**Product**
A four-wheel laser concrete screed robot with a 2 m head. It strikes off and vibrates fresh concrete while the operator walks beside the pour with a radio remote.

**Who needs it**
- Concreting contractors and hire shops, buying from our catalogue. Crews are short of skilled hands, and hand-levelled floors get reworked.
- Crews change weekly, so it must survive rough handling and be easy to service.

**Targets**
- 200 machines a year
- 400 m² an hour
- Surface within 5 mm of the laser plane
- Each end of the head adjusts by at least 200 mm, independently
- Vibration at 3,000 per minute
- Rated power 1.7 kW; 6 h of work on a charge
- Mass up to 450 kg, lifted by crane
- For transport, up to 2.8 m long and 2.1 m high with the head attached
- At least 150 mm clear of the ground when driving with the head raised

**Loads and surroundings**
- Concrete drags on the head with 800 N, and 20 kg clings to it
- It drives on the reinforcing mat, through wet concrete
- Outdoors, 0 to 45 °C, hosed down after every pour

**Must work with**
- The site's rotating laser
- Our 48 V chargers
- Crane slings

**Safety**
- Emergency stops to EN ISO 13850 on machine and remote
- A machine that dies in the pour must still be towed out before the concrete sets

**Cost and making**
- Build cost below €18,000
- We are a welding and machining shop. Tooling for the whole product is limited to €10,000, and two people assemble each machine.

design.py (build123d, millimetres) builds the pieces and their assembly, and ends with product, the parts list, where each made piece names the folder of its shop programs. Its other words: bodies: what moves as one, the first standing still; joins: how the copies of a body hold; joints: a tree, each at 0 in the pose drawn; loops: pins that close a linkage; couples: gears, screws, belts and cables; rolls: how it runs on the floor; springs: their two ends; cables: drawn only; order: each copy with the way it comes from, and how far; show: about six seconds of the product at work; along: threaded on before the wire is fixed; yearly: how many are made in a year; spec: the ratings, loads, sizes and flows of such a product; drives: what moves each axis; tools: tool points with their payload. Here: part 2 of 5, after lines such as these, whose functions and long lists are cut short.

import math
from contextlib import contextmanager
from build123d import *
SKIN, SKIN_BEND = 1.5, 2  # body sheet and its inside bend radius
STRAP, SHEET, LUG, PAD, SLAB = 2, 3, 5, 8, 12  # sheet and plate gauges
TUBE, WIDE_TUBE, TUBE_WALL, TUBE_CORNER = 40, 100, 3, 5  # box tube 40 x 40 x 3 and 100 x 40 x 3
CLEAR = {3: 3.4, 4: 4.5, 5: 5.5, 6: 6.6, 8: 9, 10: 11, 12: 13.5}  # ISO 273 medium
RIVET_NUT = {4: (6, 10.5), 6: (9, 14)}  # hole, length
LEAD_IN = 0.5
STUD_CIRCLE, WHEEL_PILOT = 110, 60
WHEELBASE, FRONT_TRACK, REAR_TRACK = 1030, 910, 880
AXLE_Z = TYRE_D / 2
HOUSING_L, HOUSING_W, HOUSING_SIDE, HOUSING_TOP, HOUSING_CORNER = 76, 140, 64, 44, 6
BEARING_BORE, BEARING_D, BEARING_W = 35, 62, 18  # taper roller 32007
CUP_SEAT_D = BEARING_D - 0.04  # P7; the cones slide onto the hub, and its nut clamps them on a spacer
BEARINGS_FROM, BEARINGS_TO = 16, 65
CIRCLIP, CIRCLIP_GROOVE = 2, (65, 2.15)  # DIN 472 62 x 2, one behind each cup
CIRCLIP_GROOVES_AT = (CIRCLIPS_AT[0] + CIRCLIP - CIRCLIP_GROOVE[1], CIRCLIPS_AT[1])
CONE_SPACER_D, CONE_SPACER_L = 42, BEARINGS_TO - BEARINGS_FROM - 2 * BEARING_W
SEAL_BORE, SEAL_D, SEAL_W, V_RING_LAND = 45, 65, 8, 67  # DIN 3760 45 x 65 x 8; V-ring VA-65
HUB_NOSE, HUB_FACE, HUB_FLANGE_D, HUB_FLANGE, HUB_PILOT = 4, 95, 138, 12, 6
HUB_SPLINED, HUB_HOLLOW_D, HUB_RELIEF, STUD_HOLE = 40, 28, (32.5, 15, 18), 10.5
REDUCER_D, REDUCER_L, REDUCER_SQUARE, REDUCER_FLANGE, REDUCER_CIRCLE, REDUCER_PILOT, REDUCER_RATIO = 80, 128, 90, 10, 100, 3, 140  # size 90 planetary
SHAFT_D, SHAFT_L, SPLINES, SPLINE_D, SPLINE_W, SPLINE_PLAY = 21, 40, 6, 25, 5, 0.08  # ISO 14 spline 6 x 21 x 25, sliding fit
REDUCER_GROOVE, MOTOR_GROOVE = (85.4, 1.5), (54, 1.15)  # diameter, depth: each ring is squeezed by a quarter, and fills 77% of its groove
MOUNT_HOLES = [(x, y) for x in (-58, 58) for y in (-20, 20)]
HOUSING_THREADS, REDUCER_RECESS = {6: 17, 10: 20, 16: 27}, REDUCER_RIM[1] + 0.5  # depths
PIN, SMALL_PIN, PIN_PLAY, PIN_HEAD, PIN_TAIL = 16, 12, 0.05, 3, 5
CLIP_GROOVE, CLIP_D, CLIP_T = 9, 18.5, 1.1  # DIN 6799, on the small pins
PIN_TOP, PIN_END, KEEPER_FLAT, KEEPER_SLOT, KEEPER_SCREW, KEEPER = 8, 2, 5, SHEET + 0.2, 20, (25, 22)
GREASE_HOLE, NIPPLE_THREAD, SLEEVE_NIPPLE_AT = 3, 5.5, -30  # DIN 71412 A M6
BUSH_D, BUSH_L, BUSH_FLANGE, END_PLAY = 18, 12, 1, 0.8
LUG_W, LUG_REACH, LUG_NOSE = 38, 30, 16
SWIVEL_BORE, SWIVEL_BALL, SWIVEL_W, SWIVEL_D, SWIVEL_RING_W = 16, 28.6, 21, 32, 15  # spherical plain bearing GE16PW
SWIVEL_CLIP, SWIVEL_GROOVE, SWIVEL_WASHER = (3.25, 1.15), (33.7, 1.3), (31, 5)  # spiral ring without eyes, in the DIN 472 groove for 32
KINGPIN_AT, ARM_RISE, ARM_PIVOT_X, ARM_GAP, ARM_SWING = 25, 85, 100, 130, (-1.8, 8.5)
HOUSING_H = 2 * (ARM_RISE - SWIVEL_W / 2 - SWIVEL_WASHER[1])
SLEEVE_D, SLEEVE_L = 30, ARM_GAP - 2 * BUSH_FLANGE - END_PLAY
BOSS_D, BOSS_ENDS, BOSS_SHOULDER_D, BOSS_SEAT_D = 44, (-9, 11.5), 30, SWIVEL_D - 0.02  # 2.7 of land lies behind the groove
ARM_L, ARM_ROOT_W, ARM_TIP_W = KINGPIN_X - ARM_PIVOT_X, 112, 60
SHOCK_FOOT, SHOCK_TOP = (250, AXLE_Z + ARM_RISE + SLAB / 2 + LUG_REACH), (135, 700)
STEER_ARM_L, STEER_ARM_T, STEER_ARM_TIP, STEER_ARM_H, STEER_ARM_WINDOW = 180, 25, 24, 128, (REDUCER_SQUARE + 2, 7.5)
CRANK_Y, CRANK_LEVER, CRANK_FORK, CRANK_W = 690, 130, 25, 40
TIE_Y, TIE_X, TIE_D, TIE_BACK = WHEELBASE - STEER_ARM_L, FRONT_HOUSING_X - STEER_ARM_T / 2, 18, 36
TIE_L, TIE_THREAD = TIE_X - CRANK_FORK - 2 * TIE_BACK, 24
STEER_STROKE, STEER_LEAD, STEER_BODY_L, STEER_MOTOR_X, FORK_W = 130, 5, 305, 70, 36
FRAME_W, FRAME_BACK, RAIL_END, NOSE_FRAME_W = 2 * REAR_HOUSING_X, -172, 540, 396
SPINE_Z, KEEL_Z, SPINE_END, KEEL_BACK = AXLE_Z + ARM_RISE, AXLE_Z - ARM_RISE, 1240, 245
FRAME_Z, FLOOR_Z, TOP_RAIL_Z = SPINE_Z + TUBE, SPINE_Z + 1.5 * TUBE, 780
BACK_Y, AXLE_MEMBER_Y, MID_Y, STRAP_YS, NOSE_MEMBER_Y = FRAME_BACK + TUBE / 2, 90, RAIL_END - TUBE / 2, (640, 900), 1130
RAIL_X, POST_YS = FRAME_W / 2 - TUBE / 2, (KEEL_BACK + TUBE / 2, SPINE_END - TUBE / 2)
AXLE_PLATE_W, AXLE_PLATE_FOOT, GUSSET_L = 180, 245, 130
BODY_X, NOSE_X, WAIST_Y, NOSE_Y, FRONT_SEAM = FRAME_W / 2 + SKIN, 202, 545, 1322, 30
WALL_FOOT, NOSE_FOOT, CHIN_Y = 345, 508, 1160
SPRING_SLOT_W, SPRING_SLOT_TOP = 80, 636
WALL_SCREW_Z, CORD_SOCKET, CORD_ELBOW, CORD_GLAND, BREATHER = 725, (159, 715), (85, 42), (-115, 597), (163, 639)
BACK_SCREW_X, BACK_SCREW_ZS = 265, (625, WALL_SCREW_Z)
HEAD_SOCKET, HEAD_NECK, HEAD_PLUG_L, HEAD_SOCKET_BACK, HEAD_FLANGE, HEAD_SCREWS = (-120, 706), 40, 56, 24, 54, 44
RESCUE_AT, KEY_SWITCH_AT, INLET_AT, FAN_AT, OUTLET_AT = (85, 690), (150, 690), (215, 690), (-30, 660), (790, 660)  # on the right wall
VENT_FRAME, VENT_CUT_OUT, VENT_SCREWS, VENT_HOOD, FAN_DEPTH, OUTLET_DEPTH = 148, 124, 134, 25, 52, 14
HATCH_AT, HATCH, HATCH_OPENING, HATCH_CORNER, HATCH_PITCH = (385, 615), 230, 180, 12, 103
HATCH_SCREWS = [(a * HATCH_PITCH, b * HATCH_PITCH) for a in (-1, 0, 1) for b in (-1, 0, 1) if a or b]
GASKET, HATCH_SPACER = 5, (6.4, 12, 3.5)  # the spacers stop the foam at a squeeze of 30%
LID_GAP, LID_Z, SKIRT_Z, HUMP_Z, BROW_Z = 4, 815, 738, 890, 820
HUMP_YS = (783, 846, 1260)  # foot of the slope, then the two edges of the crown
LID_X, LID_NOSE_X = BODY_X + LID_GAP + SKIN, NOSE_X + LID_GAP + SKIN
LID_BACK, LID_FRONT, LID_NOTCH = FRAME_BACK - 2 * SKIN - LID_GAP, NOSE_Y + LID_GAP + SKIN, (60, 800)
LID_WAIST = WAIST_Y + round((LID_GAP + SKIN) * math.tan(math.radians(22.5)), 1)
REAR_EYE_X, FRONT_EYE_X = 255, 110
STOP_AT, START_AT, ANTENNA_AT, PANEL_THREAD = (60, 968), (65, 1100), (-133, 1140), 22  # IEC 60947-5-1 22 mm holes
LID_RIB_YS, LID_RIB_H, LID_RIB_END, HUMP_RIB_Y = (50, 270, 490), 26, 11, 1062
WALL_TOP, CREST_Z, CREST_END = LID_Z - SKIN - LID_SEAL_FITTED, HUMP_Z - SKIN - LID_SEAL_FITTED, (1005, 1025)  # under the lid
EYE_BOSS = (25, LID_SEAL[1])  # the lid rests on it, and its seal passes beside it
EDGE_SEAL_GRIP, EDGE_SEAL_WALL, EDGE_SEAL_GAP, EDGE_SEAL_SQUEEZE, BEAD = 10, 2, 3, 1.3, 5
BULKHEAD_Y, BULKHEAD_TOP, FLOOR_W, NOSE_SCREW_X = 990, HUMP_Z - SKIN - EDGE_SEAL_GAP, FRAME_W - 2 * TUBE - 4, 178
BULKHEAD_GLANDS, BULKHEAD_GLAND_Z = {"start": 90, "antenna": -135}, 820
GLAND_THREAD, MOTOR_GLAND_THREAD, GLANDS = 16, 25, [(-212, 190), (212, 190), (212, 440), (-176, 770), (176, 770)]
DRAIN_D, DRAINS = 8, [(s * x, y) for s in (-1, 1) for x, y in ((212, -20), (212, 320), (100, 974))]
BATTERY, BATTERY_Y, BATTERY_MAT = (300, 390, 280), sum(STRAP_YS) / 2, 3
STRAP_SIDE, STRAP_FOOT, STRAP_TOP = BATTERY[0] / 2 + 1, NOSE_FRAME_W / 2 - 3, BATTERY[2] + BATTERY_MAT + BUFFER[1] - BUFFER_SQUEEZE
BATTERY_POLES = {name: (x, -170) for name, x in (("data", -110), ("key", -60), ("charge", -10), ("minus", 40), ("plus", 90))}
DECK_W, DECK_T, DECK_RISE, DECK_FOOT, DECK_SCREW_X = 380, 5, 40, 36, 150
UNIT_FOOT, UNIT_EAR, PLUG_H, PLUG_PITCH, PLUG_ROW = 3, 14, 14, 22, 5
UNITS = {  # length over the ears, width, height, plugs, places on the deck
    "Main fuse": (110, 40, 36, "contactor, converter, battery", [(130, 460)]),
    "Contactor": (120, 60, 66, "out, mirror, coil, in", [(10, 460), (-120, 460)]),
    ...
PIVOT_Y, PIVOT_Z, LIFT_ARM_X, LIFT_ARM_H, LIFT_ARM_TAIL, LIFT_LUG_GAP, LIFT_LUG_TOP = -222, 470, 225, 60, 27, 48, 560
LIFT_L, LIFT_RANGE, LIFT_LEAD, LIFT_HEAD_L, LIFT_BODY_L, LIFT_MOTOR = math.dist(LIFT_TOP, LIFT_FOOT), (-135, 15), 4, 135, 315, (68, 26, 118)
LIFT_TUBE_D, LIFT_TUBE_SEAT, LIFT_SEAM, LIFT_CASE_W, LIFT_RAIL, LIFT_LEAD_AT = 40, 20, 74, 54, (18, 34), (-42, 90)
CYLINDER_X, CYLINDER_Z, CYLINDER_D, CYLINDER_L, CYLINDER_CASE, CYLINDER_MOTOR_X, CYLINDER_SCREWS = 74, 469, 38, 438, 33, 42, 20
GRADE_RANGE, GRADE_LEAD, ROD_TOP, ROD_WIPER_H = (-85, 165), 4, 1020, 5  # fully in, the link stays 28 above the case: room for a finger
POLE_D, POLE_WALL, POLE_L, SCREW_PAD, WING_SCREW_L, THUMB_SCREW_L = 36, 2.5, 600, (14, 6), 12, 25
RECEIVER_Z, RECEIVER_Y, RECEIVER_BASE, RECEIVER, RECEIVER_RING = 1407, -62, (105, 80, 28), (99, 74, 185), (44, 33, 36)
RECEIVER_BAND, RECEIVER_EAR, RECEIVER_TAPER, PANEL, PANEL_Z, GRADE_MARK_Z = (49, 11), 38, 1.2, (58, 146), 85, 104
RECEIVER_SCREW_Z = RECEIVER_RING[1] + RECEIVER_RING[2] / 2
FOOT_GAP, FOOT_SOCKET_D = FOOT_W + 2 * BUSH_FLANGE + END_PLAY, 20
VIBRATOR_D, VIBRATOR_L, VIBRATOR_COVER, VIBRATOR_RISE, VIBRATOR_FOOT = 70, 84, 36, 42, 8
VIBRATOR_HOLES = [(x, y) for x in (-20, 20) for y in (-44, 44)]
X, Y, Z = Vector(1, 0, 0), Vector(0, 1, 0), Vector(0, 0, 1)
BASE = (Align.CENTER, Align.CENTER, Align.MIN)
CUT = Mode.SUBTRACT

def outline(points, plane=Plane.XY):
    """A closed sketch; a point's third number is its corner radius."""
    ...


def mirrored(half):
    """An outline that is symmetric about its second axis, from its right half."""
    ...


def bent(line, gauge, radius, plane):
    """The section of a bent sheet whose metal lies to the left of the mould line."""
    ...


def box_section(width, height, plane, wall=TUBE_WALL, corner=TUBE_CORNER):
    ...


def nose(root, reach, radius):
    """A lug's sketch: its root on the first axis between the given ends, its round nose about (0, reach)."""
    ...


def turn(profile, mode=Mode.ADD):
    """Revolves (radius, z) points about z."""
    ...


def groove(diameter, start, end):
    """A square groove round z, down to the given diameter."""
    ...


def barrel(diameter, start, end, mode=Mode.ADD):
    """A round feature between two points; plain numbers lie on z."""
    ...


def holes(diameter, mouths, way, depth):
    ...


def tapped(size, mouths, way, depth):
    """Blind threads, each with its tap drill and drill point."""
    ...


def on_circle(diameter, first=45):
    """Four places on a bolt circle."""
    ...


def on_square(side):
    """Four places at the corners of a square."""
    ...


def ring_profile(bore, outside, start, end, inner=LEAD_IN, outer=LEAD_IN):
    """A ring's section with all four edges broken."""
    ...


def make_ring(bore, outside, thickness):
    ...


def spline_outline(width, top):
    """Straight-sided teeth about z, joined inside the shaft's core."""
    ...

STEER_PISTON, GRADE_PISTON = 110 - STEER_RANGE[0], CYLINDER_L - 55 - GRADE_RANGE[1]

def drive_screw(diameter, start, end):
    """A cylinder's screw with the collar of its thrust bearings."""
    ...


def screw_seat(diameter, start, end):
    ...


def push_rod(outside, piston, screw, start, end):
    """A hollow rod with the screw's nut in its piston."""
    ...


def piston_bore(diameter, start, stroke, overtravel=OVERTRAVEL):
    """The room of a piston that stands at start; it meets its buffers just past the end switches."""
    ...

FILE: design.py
def make_lift_head():
    """Eye, worm gear case and crosswise motor; the pin lies along x. Without power, a 6 mm key in the worm's free end winds the head up."""
    along, below, reach = LIFT_MOTOR
    eye, side = FORK_W - 2 * LUG - END_PLAY, LIFT_CASE_W / 2
    with BuildPart() as head:
        with BuildSketch(Plane.XY.offset(26)):
            RectangleRounded(48, 48, 12)
        extrude(amount=LIFT_SEAM - 26)
        turn([(0, LIFT_SEAM), (22.5, LIFT_SEAM), (22.5, LIFT_SEAM + 2), (24, LIFT_SEAM + 2), (24, LIFT_HEAD_L), (0, LIFT_HEAD_L)])
        with BuildSketch(Plane.YZ):
            with Locations((0, 14)):
                SlotOverall(56, 28, rotation=90)
        extrude(amount=eye / 2, both=True)
        with BuildSketch(Plane.YZ):
            with Locations((4 - below, along + 18)):
                RectangleRounded(60, 92, 22)
        extrude(amount=side, both=True)
        for diameter, start, end in ((56, side, reach - 14), (58, reach - 14, reach - 10), (50, reach - 10, reach), (22, -side - 4, -side)):
            barrel(diameter, (start, -below, along), (end, -below, along))  # motor, its end cap with a rim, and the hand drive's boss
        with BuildSketch(Plane.YZ.offset(-side - 4)):
            with Locations((-below, along)):
                RegularPolygon(3, 6, major_radius=False)
        extrude(amount=8, mode=CUT)
        holes(SMALL_PIN, [(-eye, 0, 0)], X, 2 * eye)
        screw_seat(16, 70, 100)
        barrel(34.1, 100, LIFT_HEAD_L, CUT)
        barrel(LIFT_TUBE_D, LIFT_HEAD_L - LIFT_TUBE_SEAT, LIFT_HEAD_L, CUT)
    return head.part


def make_lift_tube():
    with BuildPart() as tube:
        barrel(LIFT_TUBE_D, LIFT_HEAD_L - LIFT_TUBE_SEAT, LIFT_BODY_L - 8)
        with BuildSketch(Plane.XY.offset(LIFT_HEAD_L + 1)):  # the channel of its end switches
            RectangleRounded(*LIFT_RAIL, 3, align=(Align.CENTER, Align.MAX))
        extrude(amount=LIFT_BODY_L - LIFT_HEAD_L - 9)
        barrel(34.1, 0, LIFT_BODY_L, CUT)
    return tube.part


def make_lift_wiper():
    with BuildPart() as wiper:
        turn([(13.05, LIFT_BODY_L - 16), (17.25, LIFT_BODY_L - 16), (17.25, LIFT_BODY_L - 8), (20, LIFT_BODY_L - 8),
            (20, LIFT_BODY_L - 2), (17, LIFT_BODY_L), (13.05, LIFT_BODY_L)])
    return wiper.part


def make_lift_screw():
    with BuildPart() as screw:
        drive_screw(16, 70, LIFT_BODY_L - 12)
    return screw.part


def make_lift_rod():
    eye = FORK_W - 2 * LUG - END_PLAY
    with BuildPart() as rod:
        push_rod(26, 34, 16, 105 - LIFT_RANGE[0], LIFT_L - 14)
        with BuildSketch(Plane.YZ):
            with Locations((0, LIFT_L - 4)):
                SlotOverall(34, 26, rotation=90)
        extrude(amount=eye / 2, both=True)
        holes(SMALL_PIN, [(-eye, 0, LIFT_L)], X, 2 * eye)
    return rod.part


def make_grade_case():
    with BuildPart() as case:
        with BuildSketch():
            with Locations((CYLINDER_MOTOR_X / 2, 0)):
                SlotCenterToCenter(CYLINDER_MOTOR_X, CYLINDER_D + 2)
        extrude(amount=CYLINDER_CASE)
        barrel(CYLINDER_D, 0, CYLINDER_L - ROD_WIPER_H)
        screw_seat(12, 20, GRADE_PISTON)
        piston_bore(32, GRADE_PISTON, GRADE_RANGE)
        barrel(20.1, GRADE_PISTON, CYLINDER_L, CUT)
        holes(6, [(s * CYLINDER_SCREWS / 2, 0) for s in (-1, 1)], Z, 15)
    return case.part


def make_grade_motor():
    with BuildPart() as motor:
        turn([(0, 0), (18, 0), (18, 82), (17, 82), (17, 84), (18, 84), (18, 90, 2), (0, 90)])
    return motor.part


def make_grade_screw():
    with BuildPart() as screw:
        drive_screw(12, 20, CYLINDER_L - 24)
    return screw.part


def make_grade_rod():
    shoulder = ROD_TOP - CYLINDER_Z
    with BuildPart() as rod:
        push_rod(20, 32, 12, GRADE_PISTON, shoulder)
        barrel(10, shoulder, shoulder + 28)
    return rod.part


# Vibrator, along z about its middle, its feet toward -y


def make_vibrator_stator():
    with BuildPart() as stator:
        with BuildSketch():
            Circle(VIBRATOR_D / 2 - 2)
            with PolarLocations(VIBRATOR_D / 2 - 2, 20):
                Rectangle(6, 3)
        extrude(amount=VIBRATOR_L / 2, both=True)
        for s in (-1, 1):
            barrel(VIBRATOR_D + 3, s * (VIBRATOR_L / 2 - 8), s * VIBRATOR_L / 2)  # the bearing shields, where the ribs end
        extrude(outline(mirrored([(53, -VIBRATOR_RISE), (53, VIBRATOR_FOOT - VIBRATOR_RISE), (24, VIBRATOR_FOOT - VIBRATOR_RISE), (20, -20)])),
            30, both=True)
        with Locations((0, VIBRATOR_D / 2 - 1, 0)):
            Box(28, 6, 56)
        with Locations((0, VIBRATOR_D / 2 + 2, 0)):
            Box(24, 1, 48)  # rating plate
        Cylinder(18, VIBRATOR_L - 24, mode=CUT)
        Hole(5.05)
        holes(CLEAR[6], [(y, -VIBRATOR_RISE, x) for x, y in VIBRATOR_HOLES], Y, VIBRATOR_FOOT)
    return stator.part


def make_vibrator_rotor():
    with BuildPart() as rotor:
        Cylinder(5, VIBRATOR_L + 52)
        Cylinder(17.5, VIBRATOR_L - 24.2)
        for s in (-1, 1):
            with BuildSketch(Plane.XY.offset(s * (VIBRATOR_L / 2 + 12))):
                Circle(28)
                Rectangle(60, 30, align=(Align.CENTER, Align.MIN), mode=CUT)
                Circle(10)
            extrude(amount=9, both=True)
    return rotor.part


def make_vibrator_cover():
    radius = VIBRATOR_D / 2 - 2
    with BuildPart() as cover:
        outside = [(radius, 0), (radius, VIBRATOR_COVER, 7), (23, VIBRATOR_COVER), (20, VIBRATOR_COVER - 2), (0, VIBRATOR_COVER - 2)]
        inside = [(0, VIBRATOR_COVER - 4), (20.6, VIBRATOR_COVER - 4), (23.6, VIBRATOR_COVER - 2), (radius - 2, VIBRATOR_COVER - 2, 5), (radius - 2, 0)]
        turn(outside + inside)
    return cover.part


# Laser receiver, about its mast, from the underside of its base


def make_receiver_base():
    width, depth, height = RECEIVER_BASE
    (ring, start, tall), (girth, band) = RECEIVER_RING, RECEIVER_BAND
    with BuildPart() as base:
        with BuildSketch():
            with Locations((0, RECEIVER_Y)):
                RectangleRounded(width, depth, 8)
        extrude(amount=height)
        chamfer(base.edges().filter_by(Plane.XY), 2)
        with BuildSketch(Plane.XY.offset(height / 2)):  # the seam between its halves
            with Locations((0, RECEIVER_Y)):
                Rectangle(width + 2, depth + 2)
                RectangleRounded(width - 2, depth - 2, 7, mode=CUT)
        extrude(amount=1, mode=CUT)
        barrel(ring, start, start + tall)
        for z in (start, start + tall - band):  # the clamp's two bands, with the screw's boss between their ears
            with BuildSketch(Plane.XY.offset(z)):
                Circle(girth / 2)
                RectangleRounded(RECEIVER_EAR, girth / 2, 4, align=(Align.MAX, Align.MIN))
            extrude(amount=band)
        barrel(12, (0, 0, RECEIVER_SCREW_Z), (-RECEIVER_EAR, 0, RECEIVER_SCREW_Z))
        with Locations((0, RECEIVER_Y + RECEIVER[1] / 2, 4)):
            Box(30, 10, start + tall - 4, align=(Align.CENTER, Align.MIN, Align.MIN))
        barrel(26, (0, RECEIVER_Y, 0), (0, RECEIVER_Y, -48))  # elbow plug
        barrel(18, (0, RECEIVER_Y, -36), (-34, RECEIVER_Y, -36))
        Hole(POLE_D / 2 + 0.1)
        holes(6, [(0, 0, RECEIVER_SCREW_Z)], -X, RECEIVER_EAR)
    return base.part


def make_receiver_window():
    width, depth, height = RECEIVER
    with BuildPart() as window:
        with BuildSketch():
            RectangleRounded(width, depth, 14)
        extrude(amount=height, taper=RECEIVER_TAPER)
        fillet(window.edges().group_by(Axis.Z)[-1], 6)
        with BuildSketch():
            RectangleRounded(width - 6, depth - 6, 11)
        extrude(amount=height - 4, taper=RECEIVER_TAPER, mode=CUT)
    return window.part


def make_receiver_cells():
    with BuildPart() as cells:
        with BuildSketch():
            Rectangle(64, 2)
            for x in (-1, 1):
                for y in (-1, 1):
                    with Locations((x * 30, y * 4)):
                        Rectangle(12, 3, rotation=-45 * x * y)
        extrude(amount=RECEIVER[2] - 10)
    return cells.part


def make_receiver_panel():
    """The grade display: high, on grade, low."""
    with BuildPart() as panel:
        with BuildSketch(Plane.XZ):
            with Locations((0, PANEL_Z - GRADE_MARK_Z)):
                RectangleRounded(*PANEL, 6)
        extrude(amount=2)
        with BuildSketch(Plane.XZ.offset(2)):
            with GridLocations(8, 0, 4, 1):
                Rectangle(6.5, 8)
            for s in (-1, 1):
                Polygon(*[(-16, s * 40), (16, s * 40), (0, s * 14)][::-s], align=None)
                with Locations((0, s * 25), (0, s * 32)):
                    Rectangle(32, 1.5, mode=CUT)  # each arrow has three rows of lamps
        extrude(amount=-2, mode=CUT)
    return panel.part


# Electrics


def make_battery():
    with BuildPart() as battery:
        Box(*BATTERY, align=BASE)
        fillet(battery.edges().filter_by(Axis.Y).group_by(Axis.Z)[-1], 4)
        for x, y in BATTERY_POLES.values():
            barrel(26, (x, y, BATTERY[2]), (x, y, BATTERY[2] + PLUG_H))
    return battery.part


def plugs(name):
    """Where a unit's plugs stand on it, in one row or two."""
    names = UNITS[name][3].split(", ")
    rows = math.ceil(len(names) / PLUG_ROW)
    count = len(names) // rows
    return {plug: ((k % count - (count - 1) / 2) * PLUG_PITCH, (k // count - (rows - 1) / 2) * PLUG_PITCH, UNITS[name][2])
        for k, plug in enumerate(names)}


def ear_xs(length):
    return [s * (length - UNIT_EAR) / 2 for s in (-1, 1)]


def make_unit(name):  # a cased unit on two ears, with a row of keyed plugs
    length, width, height, *_ = UNITS[name]
    with BuildPart() as unit:
        with BuildSketch():
            RectangleRounded(length, width, 4)
        extrude(amount=UNIT_FOOT)
        with BuildSketch():
            RectangleRounded(length - 2 * UNIT_EAR, width, width / 2 - 1 if name == "Contactor" else 4)
        extrude(amount=height)
        with Locations(*plugs(name).values()):
            Box(16, 14, PLUG_H, align=BASE)
        if name in ("Wheel driver", "Actuator driver", "Brake chopper"):
            with Locations(*[(0, s * y, height) for s in (-1, 1) for y in range(16, width // 2, 8)]):
                Box(length - 2 * UNIT_EAR - 10, 2, 6, align=BASE)  # cooling fins
        holes(CLEAR[4], [(x, 0) for x in ear_xs(length)], Z, UNIT_FOOT)
    return unit.part


def make_sensor(size, socket):
    """A sealed box on two ears; its socket ends at the given point."""
    length, width, height = size
    with BuildPart() as unit:
        Box(length, width, UNIT_FOOT, align=BASE)
        Box(length - 2 * UNIT_EAR, width, height, align=BASE)
        fillet(unit.edges().group_by(Axis.Z)[-1], 3)
        barrel(12, height / 2, socket)
        holes(CLEAR[4], [(x, 0) for x in ear_xs(length)], Z, UNIT_FOOT)
    return unit.part


def make_vent(depth):
    """A filter behind a hose-proof hood that opens downward (-y); the deep one holds the fan."""
    with BuildPart() as vent:
        with BuildSketch():
            RectangleRounded(VENT_FRAME, VENT_FRAME, 4)
            with Locations(*on_square(VENT_SCREWS)):
                Circle(CLEAR[4] / 2, mode=CUT)
        extrude(amount=UNIT_FOOT)
        with Locations((0, 0, -depth)):
            Box(VENT_CUT_OUT - 1, VENT_CUT_OUT - 1, depth + VENT_HOOD, align=BASE)
        barrel(VENT_CUT_OUT - 10, -depth, UNIT_FOOT, CUT)
        with Locations((0, -3, UNIT_FOOT)):
            Box(VENT_CUT_OUT - 5, VENT_CUT_OUT, VENT_HOOD - UNIT_FOOT - 2, align=BASE, mode=CUT)
        with Locations(*[(0, y, -4) for y in range(-50, 51, 10)]):
            Box(VENT_CUT_OUT - 4, 3, 4, align=BASE)  # grille; fan and filter mat are left out
    return vent.part


def panel_fitting(head, depth):
    """A fitting with an M22 neck through a panel at z = 0."""
    turn([(0, -depth), (9.5, -depth), (9.5, -12), (PANEL_THREAD / 2, -12), (PANEL_THREAD / 2, 0), *head, (0, head[-1][1])])


def make_stop_button():
    with BuildPart() as button:
        panel_fitting([(15, 0), (15, 8), (11, 8), (11, 16), (21, 18), (21, 32, 9)], 45)
    return button.part


def make_start_button():
    with BuildPart() as button:
        panel_fitting([(17, 0), (17, 8), (15, 12), (12, 12), (12, 14)], 40)
    return button.part


def make_key_switch():
    with BuildPart() as switch:
        panel_fitting([(15, 0), (15, 10), (13, 12)], 40)
        with Locations((0, 0, 12)):
            Box(2.5, 9, 8, mode=CUT)
    return switch.part


def make_antenna_base():
    with BuildPart() as base:
        panel_fitting([(24, 0), (24, 10)], 24)
    return base.part


def make_antenna_dome():
    with BuildPart() as dome:
        turn([(0, 10), (24, 10), (24, 36, 21), (0, 36)])
    return dome.part


SOCKET_RING = [(18, 0), (18, 4), (14, 4), (14, 10), (17, 10), (17, 24), (14, 26)]


def make_capped_socket():  # a sealed round socket under its screw cap
    with BuildPart() as socket:
        panel_fitting([*SOCKET_RING, (14, 36), (11, 42)], 22)
    return socket.part


def make_panel_socket():
    """A sealed round socket with its screw-locked elbow plug, which leads the cord down (-y)."""
    reach, drop = CORD_ELBOW
    with BuildPart() as socket:
        panel_fitting([*SOCKET_RING, (14, 44), (16, 44), (16, 58), (12, 60), (12, reach + 12, 8)], 22)
        barrel(20, (0, 0, reach), (0, -drop, reach))
        barrel(24, (0, -20, reach), (0, -32, reach))  # the cord grip's nut
    return socket.part


def make_head_socket():
    """The head's connector: a socket on a square flange with its gasket, and its plug with coupling ring and backshell."""
    neck = HEAD_NECK / 2
    with BuildPart() as socket:
        with BuildSketch():
            RectangleRounded(HEAD_FLANGE, HEAD_FLANGE, 5)
            with Locations(*on_square(HEAD_SCREWS)):
                Circle(CLEAR[4] / 2, mode=CUT)
        extrude(amount=UNIT_FOOT)
        turn([(0, -HEAD_SOCKET_BACK), (neck - 2, -HEAD_SOCKET_BACK), (neck - 2, -12), (neck, -12), (neck, 0), (21, 0), (21, 10),
            (25, 10), (25, 30), (21, 33), (21, HEAD_PLUG_L - 6), (19, HEAD_PLUG_L), (0, HEAD_PLUG_L)])
        with Locations((0, 0, 20)):
            with PolarLocations(25, 12):
                Box(3, 4, 22, mode=CUT)  # grips of the ring
    return socket.part


# Made pieces of a wheel drive


def make_hub_housing():
    half = [(HOUSING_TOP / 2, -HOUSING_H / 2), (HOUSING_W / 2, -HOUSING_SIDE / 2),
        (HOUSING_W / 2, HOUSING_SIDE / 2), (HOUSING_TOP / 2, HOUSING_H / 2)]
    with BuildPart() as housing:
        extrude(outline(mirrored([(*p, HOUSING_CORNER) for p in half])), HOUSING_L)
        Hole(CUP_SEAT_D / 2)
        barrel(REDUCER_D, 0, REDUCER_RECESS, CUT)
        barrel(REDUCER_GROOVE[0], 0, REDUCER_GROOVE[1], CUT)
        barrel(SEAL_D, HOUSING_L - SEAL_W, HOUSING_L, CUT)
        mouths = housing.edges().filter_by(GeomType.CIRCLE)
        chamfer([e for e in mouths if (round(2 * e.radius, 2), round(e.center().Z, 2)) in ((REDUCER_D, REDUCER_GROOVE[1]),
            (CUP_SEAT_D, REDUCER_RECESS), (CUP_SEAT_D, HOUSING_L - SEAL_W), (SEAL_D, HOUSING_L))], LEAD_IN)
        for z in CIRCLIP_GROOVES_AT:
            barrel(CIRCLIP_GROOVE[0], z, z + CIRCLIP_GROOVE[1], CUT)
        tapped(6, on_circle(REDUCER_CIRCLE), Z, HOUSING_THREADS[6])
        tapped(10, MOUNT_HOLES, Z, HOUSING_THREADS[10])
        for s in (-1, 1):
            tapped(16, [(0, s * HOUSING_H / 2, KINGPIN_AT)], -s * Y, HOUSING_THREADS[16])
    return housing.part


def hub_profile():
    journal, back, end = BEARING_BORE / 2, HUB_FACE - HUB_FLANGE, HUB_FACE + HUB_PILOT
    seal, land, step = SEAL_BORE / 2, V_RING_LAND / 2, HOUSING_L + 1
    outside = [(journal - 1.2, HUB_NOSE), (journal, HUB_NOSE + 1.2), (journal, BEARINGS_TO), (seal - 1, BEARINGS_TO), (seal, BEARINGS_TO + 2),
        (seal, step), (land - LEAD_IN, step), (land, step + LEAD_IN), (land, back)]
    flange = [(HUB_FLANGE_D / 2 - 1, back), (HUB_FLANGE_D / 2, back + 1), (HUB_FLANGE_D / 2, HUB_FACE - 1), (HUB_FLANGE_D / 2 - 1, HUB_FACE),
        (WHEEL_PILOT / 2, HUB_FACE), (WHEEL_PILOT / 2, end - 1), (WHEEL_PILOT / 2 - 1, end)]
    inside = [(HUB_HOLLOW_D / 2 + LEAD_IN, end), (HUB_HOLLOW_D / 2, end - LEAD_IN), (HUB_HOLLOW_D / 2, HUB_NOSE + HUB_SPLINED),
        (SHAFT_D / 2, HUB_NOSE + HUB_SPLINED), (SHAFT_D / 2, HUB_NOSE + LEAD_IN), (SHAFT_D / 2 + LEAD_IN, HUB_NOSE)]
    return outside + flange + inside


HUB_SPLINE = spline_outline(SPLINE_W, SPLINE_D / 2)


def make_hub():
    with BuildPart() as hub:
        turn(hub_profile())
        groove(*HUB_RELIEF)
        extrude(outline(HUB_SPLINE, Plane.XY.offset(HUB_NOSE)), HUB_SPLINED, mode=CUT)
        with Locations(*on_circle(STUD_CIRCLE)):
            Hole(STUD_HOLE / 2)
    return hub.part


def cone_spacer_profile():
    return ring_profile(BEARING_BORE + 0.2, CONE_SPACER_D, 0, CONE_SPACER_L)


def make_cone_spacer():
    """Ground to suit its pair of bearings, so that the nut is drawn up solid and leaves 0.02 to 0.05 of end play."""
    with BuildPart() as spacer:
        turn(cone_spacer_profile())
    return spacer.part


# Pins, along -z from under the head or the keeper

CLIPPED_PINS = {"Shock pin": TUBE + 2 * LUG, "Actuator pin": FORK_W}  # grips
KEPT_PINS = {"Wishbone pin": ARM_GAP + 2 * PAD, "Crank pin": SPINE_Z - KEEL_Z + TUBE, "Lift pin": LIFT_LUG_GAP + 2 * PAD, "Foot pin": FOOT_GAP + 2 * PAD}
DRILLED_PINS = ("Lift pin", "Foot pin")  # greased from their end; the others through their sleeve


def clipped_pin_profile(name):
    shank, head, end = (SMALL_PIN - PIN_PLAY) / 2, SMALL_PIN / 2 + 3, -CLIPPED_PINS[name] - END_PLAY - PIN_TAIL
    return [(0, end), (shank - 1, end), (shank, end + 1), (shank, 0), (head, 0), (head, PIN_HEAD - LEAD_IN), (head - LEAD_IN, PIN_HEAD), (0, PIN_HEAD)]


def clip_groove(name):
    """Diameter and the two flanks of the clip's groove."""
    flank = -CLIPPED_PINS[name] - END_PLAY
    return CLIP_GROOVE, flank - CLIP_T - 0.05, flank


def make_clipped_pin(name):
    with BuildPart() as pin:
        turn(clipped_pin_profile(name))
        groove(*clip_groove(name))
    return pin.part


def kept_pin_profile(name, play=PIN_PLAY):
    shank, end = (PIN - play) / 2, -KEPT_PINS[name] - PIN_END
    return [(0, end), (shank - 1, end), (shank, end + 1), (shank, PIN_TOP - 1), (shank - 1, PIN_TOP), (0, PIN_TOP)]


def grease_way(name):
    """Depth of a pin's drilling, and the place of its cross hole."""
    return PIN_TOP + KEPT_PINS[name] / 2 + GREASE_HOLE, -KEPT_PINS[name] / 2


def make_kept_pin(name):
    """The keeper lies in its slot, so that it can neither turn nor slide."""
    with BuildPart() as pin:
        turn(kept_pin_profile(name))
        with Locations((KEEPER_FLAT, 0)):
            Box(PIN, PIN, KEEPER_SLOT, align=(Align.MIN, Align.CENTER, Align.MIN), mode=CUT)
        if name in DRILLED_PINS:
            depth, across = grease_way(name)
            turn([(0, PIN_TOP), (3, PIN_TOP), (3, 0), (2.5, 0), (2.5, PIN_TOP - depth), (0, PIN_TOP - depth - 1.5)], CUT)
            holes(GREASE_HOLE, [(0, -PIN / 2, across)], Y, PIN)
    return pin.part


def make_pin_keeper():  # about its pin
    with BuildPart() as keeper:
        with BuildSketch():
            with Locations((KEEPER_FLAT + 0.1, 0)):
                RectangleRounded(*KEEPER, 2, align=(Align.MIN, Align.CENTER))
            with Locations((KEEPER_SCREW, 0)):
                Circle(CLEAR[6] / 2, mode=CUT)
        extrude(amount=SHEET)
    return keeper.part


# Suspension and steering


def pivot_sleeve_profile():
    return ring_profile(BUSH_D, SLEEVE_D, -SLEEVE_L / 2, SLEEVE_L / 2)


def make_pivot_sleeve():
    with BuildPart() as sleeve:
        turn(pivot_sleeve_profile())
        holes(6, [(0, 0, SLEEVE_NIPPLE_AT)], X, SLEEVE_D)
    return sleeve.part


def make_wishbone_plate():
    root, neck = SLEEVE_D / 2, ARM_L - 46
    with BuildPart() as plate:
        extrude(outline(mirrored([(ARM_ROOT_W / 2, root), (ARM_ROOT_W / 2, root + 20, 20), (ARM_TIP_W / 2, neck, 20), (BOSS_D / 2 - 8, ARM_L)])),
            SLAB / 2, both=True)
        extrude(outline(mirrored([(36, root + 18, 8), (18, neck - 60, 8)])), SLAB, both=True, mode=CUT)
        with Locations((0, ARM_L)):
            Hole(BOSS_D / 2)
    return plate.part


def wishbone_boss_profile(seat=BOSS_SEAT_D):
    (low, high), outside, floor = BOSS_ENDS, BOSS_D / 2, -SWIVEL_RING_W / 2
    return [(BOSS_SHOULDER_D / 2, low), (outside - LEAD_IN, low), (outside, low + LEAD_IN), (outside, high - LEAD_IN), (outside - LEAD_IN, high),
        (BOSS_SEAT_D / 2 + LEAD_IN, high), (seat / 2, high - LEAD_IN - (BOSS_SEAT_D - seat) / 2), (seat / 2, floor), (BOSS_SHOULDER_D / 2, floor)]


def make_wishbone_boss():  # about the ball; the shoulder lies uppermost and takes the corner's load, and the circlip only retains the bearing
    with BuildPart() as boss:
        turn(wishbone_boss_profile())
        barrel(SWIVEL_GROOVE[0], SWIVEL_RING_W / 2, SWIVEL_RING_W / 2 + SWIVEL_GROOVE[1], CUT)
    return boss.part


def make_pin_lug():
    with BuildPart() as lug:
        extrude(nose((-LUG_W / 2, LUG_W / 2), LUG_REACH, LUG_NOSE), LUG / 2, both=True)
        with Locations((0, LUG_REACH)):
            Hole(SMALL_PIN / 2)
    return lug.part


def make_wishbone_lug():
    reach = ARM_PIVOT_X - WIDE_TUBE / 2
    with BuildPart() as lug:
        extrude(nose((-TUBE / 2, TUBE / 2), reach, TUBE / 2 - 1), PAD / 2, both=True)
        with Locations((0, reach)):
            Hole(PIN / 2)
        with Locations((0, reach - KEEPER_SCREW)):
            Hole(3)
    return lug.part


def make_steering_arm():  # along y from the axle
    """Its root is a frame round the reducer's flange, so that all four screws of the housing take the steering moment."""
    side, corner = STEER_ARM_WINDOW
    half = [(HOUSING_SIDE / 2, -HOUSING_W / 2, 6), (STEER_ARM_H / 2, -50, 10), (STEER_ARM_H / 2, 50, 10), (HOUSING_SIDE / 2, 84, 30),
        (STEER_ARM_TIP / 2, STEER_ARM_L - 30, 30), (STEER_ARM_TIP / 2, STEER_ARM_L + 16, 4)]
    with BuildPart() as arm:
        with BuildSketch():
            add(outline(mirrored(half)))
            RectangleRounded(side, side, corner, mode=CUT)
        extrude(amount=STEER_ARM_T / 2, both=True)
        with Locations(*[(y, x) for x, y in MOUNT_HOLES]):
            Hole(CLEAR[10] / 2)
        holes(12, [(-STEER_ARM_TIP / 2, STEER_ARM_L)], X, STEER_ARM_TIP)
    return arm.part


def tie_rod_profile():
    return [(0, 0), (TIE_D / 2 - LEAD_IN, 0), (TIE_D / 2, LEAD_IN), (TIE_D / 2, TIE_L - LEAD_IN), (TIE_D / 2 - LEAD_IN, TIE_L), (0, TIE_L)]


def make_tie_rod():
    with BuildPart() as rod:
        turn(tie_rod_profile())
        tapped(12, [(0, 0, 0)], Z, TIE_THREAD)
        tapped(12, [(0, 0, TIE_L)], -Z, TIE_THREAD)
    return rod.part


CRANK_BALLS = [(s * CRANK_FORK, TIE_Y - CRANK_Y) for s in (-1, 1)]


def make_bell_crank():
    reach, hub, fork_w = TIE_Y - CRANK_Y, 30, CRANK_FORK + 18
    corners = [(-hub, -hub, 24), (hub, -hub, 30), (60, -CRANK_W / 2, 30), (CRANK_LEVER + 18, -CRANK_W / 2, 16), (CRANK_LEVER + 18, CRANK_W / 2, 16),
        (hub, CRANK_W / 2, 24), (fork_w, reach + 18, 14), (-fork_w, reach + 18, 14)]
    with BuildPart() as crank:
        extrude(outline(corners), -SLAB)
        Hole(SLEEVE_D / 2 + 0.1)
        with Locations((CRANK_LEVER, 0)):
            Hole(SMALL_PIN / 2)
        with Locations(*CRANK_BALLS):
            Hole(CLEAR[12] / 2)
    return crank.part


def make_steering_anchor():
    reach = CRANK_LEVER - WIDE_TUBE / 2
    with BuildPart() as anchor:
        extrude(nose((-TUBE / 2, TUBE / 2), reach, LUG_NOSE), SLAB / 2, both=True)
        with Locations((0, reach)):
            Hole(SMALL_PIN / 2)
    return anchor.part


# Chassis: each tube lies as in the robot, about its middle, or on its foot for the tower and the uprights

SPINE_Y, KEEL_Y, RAIL_Y = (FRAME_BACK + SPINE_END) / 2, (KEEL_BACK + SPINE_END) / 2, (FRAME_BACK + RAIL_END) / 2
EYE_PAD_TOP = LID_Z - SKIN - EYE_BOSS[1]
TOWER_H, REAR_UPRIGHT_H, MID_UPRIGHT_H = HUMP_Z - SKIN - SLAB - SPINE_Z - TUBE / 2, EYE_PAD_TOP - LUG - FLOOR_Z, TOP_RAIL_Z - TUBE / 2 - FLOOR_Z
UPRIGHT_X = FRAME_W / 2 - WIDE_TUBE / 2


def make_backbone():
    with BuildPart() as tube:
        extrude(box_section(WIDE_TUBE, TUBE, Plane.XZ), (SPINE_END - FRAME_BACK) / 2, both=True)
        with Locations((0, CRANK_Y - SPINE_Y)):
            Hole(PIN / 2)
    return tube.part


def make_keel():
    with BuildPart() as tube:
        extrude(box_section(WIDE_TUBE, TUBE, Plane.XZ), (SPINE_END - KEEL_BACK) / 2, both=True)
        with Locations((0, CRANK_Y - KEEL_Y)):
            Hole(PIN / 2)
        holes(RIVET_NUT[6][0], [(0, CRANK_Y - KEEL_Y + KEEPER_SCREW, -TUBE / 2)], Z, TUBE_WALL)
    return tube.part


def make_keel_post():
    with BuildPart() as tube:
        extrude(box_section(WIDE_TUBE, TUBE, Plane.XY), ARM_GAP / 2, both=True)
    return tube.part


def make_tower():
    with BuildPart() as tube:
        extrude(box_section(WIDE_TUBE, TUBE, Plane.XY), TOWER_H)
    return tube.part


def make_tower_plate():
    reach = SHOCK_TOP[0]
    with BuildPart() as plate:
        extrude(outline(mirrored([(40, -45, 20), (reach + 18, -18, 14), (reach + 18, 18, 14), (40, 45, 20)])), LUG / 2, both=True)
        with Locations((-reach, 0), (reach, 0)):
            Hole(SMALL_PIN / 2)
    return plate.part


def make_eye_bar():
    with BuildPart() as bar:
        with BuildSketch():
            RectangleRounded(2 * FRONT_EYE_X + 44, TUBE + 12, 8)
        extrude(amount=SLAB)
        with Locations((-FRONT_EYE_X, 0), (FRONT_EYE_X, 0)):
            Hole(5)
    return bar.part


def make_eye_pad():
    with BuildPart() as pad:
        with BuildSketch():
            RectangleRounded(WIDE_TUBE, TUBE, TUBE_CORNER)
        extrude(amount=LUG)
        with Locations((REAR_EYE_X - UPRIGHT_X, 0)):
            Hole(5)
    return pad.part


def make_eye_boss():  # the eye's thread runs on through the pad
    return make_ring(10, *EYE_BOSS)

def make_cross_member():
    """Rivet nuts in its two holes take the deck, or, turned to the back, the rear wall; one of the four members leaves them empty."""
    with BuildPart() as tube:
        extrude(box_section(TUBE, TUBE, Plane.YZ), FRAME_W / 2 - TUBE, both=True)
        holes(RIVET_NUT[6][0], [(s * DECK_SCREW_X, 0, TUBE / 2) for s in (-1, 1)], -Z, TUBE_WALL)
    return tube.part


def make_nose_member():
    with BuildPart() as tube:
        extrude(box_section(TUBE, TUBE, Plane.YZ), NOSE_FRAME_W / 2, both=True)
        holes(RIVET_NUT[6][0], [(s * NOSE_SCREW_X, 0, TUBE / 2) for s in (-1, 1)], -Z, TUBE_WALL)
    return tube.part


def make_side_rail():
    with BuildPart() as tube:
        extrude(box_section(TUBE, TUBE, Plane.XZ), (RAIL_END - FRAME_BACK) / 2, both=True)
        holes(RIVET_NUT[6][0], [(TUBE / 2, y - RAIL_Y, 0) for y in (BACK_Y, MID_Y)], -X, TUBE_WALL)
    return tube.part


def make_rear_upright():
    height = WALL_SCREW_Z - FLOOR_Z
    with BuildPart() as tube:
        extrude(box_section(WIDE_TUBE, TUBE, Plane.XY), REAR_UPRIGHT_H)
        holes(RIVET_NUT[6][0], [(WIDE_TUBE / 2, 0, height)], -X, TUBE_WALL)
        holes(RIVET_NUT[6][0], [(BACK_SCREW_X - UPRIGHT_X, -TUBE / 2, z - FLOOR_Z) for z in BACK_SCREW_ZS], Y, TUBE)
    return tube.part


def make_mid_upright():
    with BuildPart() as tube:
        extrude(box_section(TUBE, TUBE, Plane.XY), MID_UPRIGHT_H)
        holes(RIVET_NUT[6][0], [(TUBE / 2, 0, WALL_SCREW_Z - FLOOR_Z)], -X, TUBE_WALL)
    return tube.part


def make_top_rail():
    with BuildPart() as tube:
        extrude(box_section(TUBE, TUBE, Plane.XZ), (RAIL_END - FRAME_BACK - TUBE) / 2, both=True)
    return tube.part


def make_top_bar():
    with BuildPart() as tube:
        extrude(box_section(TUBE, TUBE, Plane.YZ), FRAME_W / 2 - WIDE_TUBE, both=True)
    return tube.part


def make_axle_plate():  # about the axle
    top, foot = FRAME_Z - TUBE / 2 - AXLE_Z, AXLE_PLATE_FOOT - AXLE_Z
    with BuildPart() as plate:
        extrude(outline(mirrored([(AXLE_PLATE_W / 2, foot, 12), (AXLE_PLATE_W / 2, top)])), -PAD)
        with BuildSketch():
            RectangleRounded(REDUCER_SQUARE + 2, REDUCER_SQUARE + 2, 4)
            with Locations(*MOUNT_HOLES):
                Circle(CLEAR[10] / 2)
        extrude(amount=-PAD, mode=CUT)
    return plate.part


def make_axle_gusset():
    drop = FRAME_Z - TUBE / 2 - AXLE_PLATE_FOOT - 15
    with BuildPart() as gusset:
        extrude(outline([(0, 0), (0, -drop), (15, -drop), (GUSSET_L, -15), (GUSSET_L, 0)]), LUG / 2, both=True)
    return gusset.part


def make_lift_lug():  # its root stands on the rear upright
    reach = FRAME_BACK - PIVOT_Y
    with BuildPart() as lug:
        extrude(nose((-30, LIFT_LUG_TOP - PIVOT_Z), reach, 26), PAD / 2, both=True)
        with Locations((0, reach)):
            Hole(PIN / 2)
        with Locations((0, reach - KEEPER_SCREW)):
            Hole(3)
    return lug.part


# Body and lid, drawn where they lie in the robot


def flank(wide, narrow, back, front, waist):
    """The plan of the right side, which steps in at 45 degrees to clear the steered wheels."""
    return bent([(wide, back), (wide, waist), (narrow, waist + wide - narrow), (narrow, front)], SKIN, SKIN_BEND, Plane.XY)


def side_wall():
    seam, arch, slot = NOSE_Y - FRONT_SEAM, HOUSING_W / 2 + 8, SPRING_SLOT_W / 2
    sill = [(FRAME_BACK, WALL_FOOT), (-arch, WALL_FOOT), (-arch, 392, 20), (arch, 392, 20), (arch, WALL_FOOT),
        (690, WALL_FOOT, 20), (770, 400, 20), (900, 400, 20), (950, 445, 20)]
    spring = [(WHEELBASE - slot, 445), (WHEELBASE - slot, SPRING_SLOT_TOP - 70, 60), (WHEELBASE - 16, SPRING_SLOT_TOP, 8),
        (WHEELBASE + 16, SPRING_SLOT_TOP, 8), (WHEELBASE + slot, SPRING_SLOT_TOP - 70, 60), (WHEELBASE + slot, 445)]
    drop = LID_Z - WALL_TOP
    shift = drop * math.tan(math.atan2(HUMP_Z - LID_Z, HUMP_YS[1] - HUMP_YS[0]) / 2)
    top = [(seam, WALL_TOP), (CREST_END[1], WALL_TOP, 10), (CREST_END[0], CREST_Z, 5), (HUMP_YS[1] + shift, CREST_Z, SKIN_BEND),
        (HUMP_YS[0] + shift, WALL_TOP, SKIN_BEND + drop), (FRAME_BACK, WALL_TOP)]  # it follows the lid as far as the bulkhead
    with BuildPart() as wall:
        extrude(flank(BODY_X, NOSE_X, FRAME_BACK, seam, WAIST_Y), HUMP_Z)
        extrude(outline(sill + spring + [(CHIN_Y, 445, 20), (seam, NOSE_FOOT - 8)] + top, Plane.YZ), BODY_X, mode=Mode.INTERSECT)
        holes(CLEAR[6] + 0.9, [(BODY_X, y, z) for y in (BACK_Y, MID_Y) for z in (FRAME_Z, WALL_SCREW_Z)], -X, SKIN)
    return wall.part


def make_left_wall():
    with BuildPart() as wall:
        add(mirror(side_wall(), Plane.YZ, mode=Mode.PRIVATE))
    return wall.part


def make_right_wall():
    with BuildPart() as wall:
        add(side_wall())
        holes(PANEL_THREAD + 0.5, [(BODY_X, *at) for at in (RESCUE_AT, KEY_SWITCH_AT, INLET_AT)], -X, SKIN)
        for x, at, side, corner, screws, size in ((BODY_X, HATCH_AT, HATCH_OPENING, HATCH_CORNER, HATCH_SCREWS, 6),
                (BODY_X, FAN_AT, VENT_CUT_OUT, 1, on_square(VENT_SCREWS), 4), (NOSE_X, OUTLET_AT, VENT_CUT_OUT, 1, on_square(VENT_SCREWS), 4)):
            with BuildSketch(Plane.YZ.offset(x)):
                with Locations(at):
                    RectangleRounded(side, side, corner)
                    with Locations(*screws):
                        Circle(RIVET_NUT[size][0] / 2)
            extrude(amount=-SKIN, mode=CUT)
    return wall.part


def make_hatch():  # the cover over the fuses
    with BuildPart() as hatch:
        with BuildSketch():
            RectangleRounded(HATCH, HATCH, HATCH_CORNER)
            with Locations(*HATCH_SCREWS):
                Circle(CLEAR[6] / 2 + 0.2, mode=CUT)
        extrude(amount=STRAP)
    return hatch.part


def make_hatch_gasket():  # closed-cell EPDM foam, drawn free; its holes keep the spacers captive
    with BuildPart() as gasket:
        with BuildSketch():
            RectangleRounded(HATCH, HATCH, HATCH_CORNER)
            RectangleRounded(HATCH_OPENING, HATCH_OPENING, HATCH_CORNER, mode=CUT)
            with Locations(*HATCH_SCREWS):
                Circle(HATCH_SPACER[1] / 2, mode=CUT)
        extrude(amount=GASKET)
    return gasket.part


def make_front_wall():
    seam = NOSE_Y - FRONT_SEAM
    with BuildPart() as wall:
        extrude(bent([(NOSE_X, seam), (NOSE_X, NOSE_Y), (-NOSE_X, NOSE_Y), (-NOSE_X, seam)], SKIN, SKIN_BEND, Plane.XY.offset(NOSE_FOOT)),
            WALL_TOP - NOSE_FOOT)
    return wall.part


def make_chin():
    with BuildPart() as chin:
        extrude(bent([(NOSE_MEMBER_Y - TUBE / 2, FLOOR_Z), (CHIN_Y, FLOOR_Z), (NOSE_Y - SKIN - SKIN_BEND, NOSE_FOOT + 8)], SKIN, SKIN_BEND, Plane.YZ),
            NOSE_X - SKIN, both=True)
        holes(CLEAR[6] + 0.9, [(s * NOSE_SCREW_X, NOSE_MEMBER_Y, FLOOR_Z) for s in (-1, 1)], Z, SKIN)
    return chin.part


LIFT_LUG_XS = [s * LIFT_ARM_X + k * (LIFT_LUG_GAP + PAD) / 2 for s in (-1, 1) for k in (-1, 1)]
LUG_SLOTS = {  # a lug's root, the room for its weld, and where the rear wall passes over it
    "Lift lug": ((PAD, LIFT_LUG_TOP - PIVOT_Z + 30), (10, 10), [(x, (PIVOT_Z - 30 + LIFT_LUG_TOP) / 2) for x in LIFT_LUG_XS]),
    "Pin lug": ((LUG, LUG_W), (10, 4), [(s * (FORK_W - LUG) / 2, TOP_RAIL_Z) for s in (-1, 1)]),
}
BACK_SCREWS = [(s * x, z) for s in (-1, 1) for x, z in [*[(BACK_SCREW_X, z) for z in BACK_SCREW_ZS], (DECK_SCREW_X, FRAME_Z)]]


def make_rear_wall():
    with BuildPart() as wall:
        with BuildSketch(Plane.XZ.offset(-FRAME_BACK)):
            with Locations((0, (WALL_FOOT + WALL_TOP) / 2)):
                RectangleRounded(2 * BODY_X, WALL_TOP - WALL_FOOT, 2)
            for root, room, spots in LUG_SLOTS.values():
                with Locations(*spots):
                    RectangleRounded(root[0] + room[0], root[1] + room[1], 2, mode=CUT)
            with Locations(*BACK_SCREWS):
                Circle(CLEAR[6] / 2 + 0.45, mode=CUT)
            for at, neck in ((HEAD_SOCKET, HEAD_NECK), (CORD_SOCKET, PANEL_THREAD), (CORD_GLAND, GLAND_THREAD), (BREATHER, GLAND_THREAD)):
                with Locations(at):
                    Circle(neck / 2 + 0.25, mode=CUT)
            with Locations(HEAD_SOCKET):
                with Locations(*on_square(HEAD_SCREWS)):
                    Circle(RIVET_NUT[4][0] / 2, mode=CUT)
        extrude(amount=SKIN)
    return wall.part


def make_lug_sealant(lug):  # fills the rear wall's slot round a lug
    root, room, _ = LUG_SLOTS[lug]
    with BuildPart() as bead:
        with BuildSketch():
            RectangleRounded(root[0] + room[0], root[1] + room[1], 2)
            Rectangle(*root, mode=CUT)
        extrude(amount=SKIN)
    return bead.part


def make_corner_sealant():  # fills the seam of rear and side wall, round the upright's corner
    with BuildPart() as bead:
        with BuildSketch():
            Rectangle(TUBE_CORNER, TUBE_CORNER, align=Align.MIN)
            Circle(TUBE_CORNER, mode=CUT)
        extrude(amount=EYE_PAD_TOP - FLOOR_Z)
    return bead.part


LID_LINE = [(LID_FRONT, SKIRT_Z), (LID_FRONT, BROW_Z), (HUMP_YS[2], HUMP_Z), (HUMP_YS[1], HUMP_Z),
    (HUMP_YS[0], LID_Z), (LID_BACK, LID_Z), (LID_BACK, SKIRT_Z)]
EYES = [(s * x, y, z) for x, y, z in ((REAR_EYE_X, BACK_Y, LID_Z), (FRONT_EYE_X, WHEELBASE, HUMP_Z)) for s in (-1, 1)]


def make_lid_skin():
    plan = [(LID_X, LID_BACK - 1), (LID_X, LID_WAIST), (LID_NOSE_X, LID_WAIST + LID_X - LID_NOSE_X), (LID_NOSE_X, LID_FRONT + 1)]
    with BuildPart() as skin:
        extrude(bent(LID_LINE, SKIN, SKIN_BEND, Plane.YZ), LID_X, both=True)
        extrude(outline(mirrored(plan)), HUMP_Z + 1, mode=Mode.INTERSECT)
        with BuildSketch(Plane.XZ.offset(-LID_BACK)):
            with Locations((0, SKIRT_Z)):
                RectangleRounded(LID_NOTCH[0], 2 * (LID_NOTCH[1] - SKIRT_Z), 2)
        extrude(amount=-SKIN, mode=CUT)
        holes(CLEAR[10] + 4, EYES, -Z, SKIN)
        holes(PANEL_THREAD + 0.5, [(*p, HUMP_Z) for p in (STOP_AT, START_AT, ANTENNA_AT)], -Z, SKIN)
    return skin.part


def make_lid_rib():  # hangs from the skin, and steps over the top rails
    end, step = FRAME_W / 2 - 6, FRAME_W / 2 - TUBE - 5
    with BuildPart() as rib:
        extrude(outline(mirrored([(step - 30, -LID_RIB_H, 10), (step, -LID_RIB_END, 10), (end, -LID_RIB_END), (end, 0)])), SHEET / 2, both=True)
    return rib.part


def make_hump_rib():  # ties the skirts to the front eyes, which draw the lid down on its seal
    with BuildPart() as rib:
        Box(2 * (LID_NOSE_X - SKIN), LID_RIB_H, SHEET, align=(Align.CENTER, Align.MAX, Align.CENTER))
    return rib.part


def make_right_skirt():
    with BuildPart() as skirt:
        extrude(flank(LID_X, LID_NOSE_X, LID_BACK, LID_FRONT, LID_WAIST), HUMP_Z)
        extrude(outline([(y + k * 0.5, z - 0.5 * (z > SKIRT_Z)) for (y, z), k in zip(LID_LINE, (-1, -1, -1, 1, 1, 1, 1))], Plane.YZ),
            LID_X, mode=Mode.INTERSECT)
        extrude(bent(LID_LINE, SKIN, SKIN_BEND, Plane.YZ), LID_X, mode=CUT)
        largest = skirt.solids().sort_by(SortBy.VOLUME)[-1]
        add(largest, mode=Mode.REPLACE)
    return skirt.part


def make_left_skirt():
    with BuildPart() as skirt:
        add(mirror(make_right_skirt(), Plane.YZ, mode=Mode.PRIVATE))
    return skirt.part


DECK_SCREWS = [(s * DECK_SCREW_X, y) for s in (-1, 1) for y in (-AXLE_MEMBER_Y, MID_Y)]
STRAP_SCREWS = [(s * NOSE_SCREW_X, y) for s in (-1, 1) for y in STRAP_YS]


FLOOR_BACK, FLOOR_WAIST, FLOOR_NOSE_X = FRAME_BACK + TUBE + 2, RAIL_END + 2, NOSE_X - SKIN - EDGE_SEAL_GAP


def floor_blank(mode=Mode.ADD):
    wide, back, waist, narrow = FRAME_W / 2 - 1, FLOOR_BACK, FLOOR_WAIST, FLOOR_NOSE_X
    plan = [(FLOOR_W / 2, back, 3), (FLOOR_W / 2, waist, 1), (wide, waist, 2), (narrow, waist + wide - narrow, 3), (narrow, BULKHEAD_Y + 1)]
    with BuildPart() as blank:
        extrude(bent([(back, FLOOR_Z), (BULKHEAD_Y, FLOOR_Z), (BULKHEAD_Y, BULKHEAD_TOP)], SKIN, SKIN_BEND, Plane.YZ), wide, both=True)
        extrude(outline(mirrored(plan)), HUMP_Z, mode=Mode.INTERSECT)
    add(blank.part, mode=mode)


def make_sealant():  # beads along the floor's edge, the walls and the uprights
    wall, nose_wall, end = FRAME_W / 2, NOSE_X - SKIN, BULKHEAD_Y - SKIN
    inner, lap = FLOOR_W / 2 - BEAD, FLOOR_WAIST + BEAD
    with BuildPart() as beads:
        with BuildSketch(Plane.XY.offset(FLOOR_Z)):
            Polygon(*mirrored([(wall, FRAME_BACK), (wall, WAIST_Y), (nose_wall, WAIST_Y + wall - nose_wall), (nose_wall, end)]), align=None)
            bare = [(inner, FLOOR_BACK + BEAD), (inner, lap), (wall - 3 * BEAD, lap),
                (STRAP_FOOT, lap + wall - 3 * BEAD - STRAP_FOOT), (STRAP_FOOT, end)]
            Polygon(*mirrored(bare), align=None, mode=CUT)
            with Locations((0, BACK_Y)):
                Rectangle(FRAME_W - 2 * (WIDE_TUBE + BEAD), TUBE - 4 * BEAD, mode=CUT)
            for s in (-1, 1):
                with Locations((s * RAIL_X, (BACK_Y + MID_Y) / 2)):
                    Rectangle(TUBE - 4 * BEAD, MID_Y - BACK_Y - TUBE - 2 * BEAD, mode=CUT)
                for x, y, width in ((UPRIGHT_X, BACK_Y, WIDE_TUBE), (RAIL_X, MID_Y, TUBE)):
                    with Locations((s * x, y)):
                        Rectangle(width, TUBE, mode=CUT)
        extrude(amount=BEAD)
        floor_blank(CUT)
        add([make_left_wall(), side_wall()], mode=CUT)
    return beads.part


def make_floor():
    with BuildPart() as floor:
        floor_blank()
        holes(CLEAR[6] + 1.4, [(*p, FLOOR_Z) for p in DECK_SCREWS + STRAP_SCREWS], Z, SKIN)
        holes(MOTOR_GLAND_THREAD + 0.5, [(*p, FLOOR_Z) for p in GLANDS], Z, SKIN)
        holes(DRAIN_D, [(*p, FLOOR_Z) for p in DRAINS], Z, SKIN)
        holes(GLAND_THREAD + 0.5, [(x, BULKHEAD_Y, BULKHEAD_GLAND_Z) for x in BULKHEAD_GLANDS.values()], -Y, SKIN)
    return floor.part


def make_battery_tray():
    half = BATTERY[1] / 2 + SKIN + SKIN_BEND
    with BuildPart() as tray:
        extrude(bent([(-half, 30), (-half, 0), (half, 0), (half, 30)], SKIN, SKIN_BEND, Plane.YZ), STRAP_FOOT, both=True)
        holes(CLEAR[6] + 1.4, [(x, y - BATTERY_Y) for x, y in STRAP_SCREWS], Z, SKIN)
        with Locations(*[(s * NOSE_FRAME_W / 2, 0) for s in (-1, 1)]):
            Box(NOSE_FRAME_W - BATTERY[0] - 10, 60, 3 * SKIN, mode=CUT)
    return tray.part


def make_battery_mat():
    with BuildPart() as mat:
        with BuildSketch():
            RectangleRounded(*BATTERY[:2], 6)
        extrude(amount=BATTERY_MAT)
    return mat.part


def make_battery_strap():
    side, foot, top = STRAP_SIDE, STRAP_FOOT, STRAP_TOP
    with BuildPart() as strap:
        extrude(bent([(-foot, 0), (-side, 0), (-side, top), (side, top), (side, 0), (foot, 0)], STRAP, STRAP, Plane.XZ), TUBE / 2, both=True)
        holes(CLEAR[6] + 0.9, [(s * NOSE_SCREW_X, 0) for s in (-1, 1)], Z, STRAP)
    return strap.part
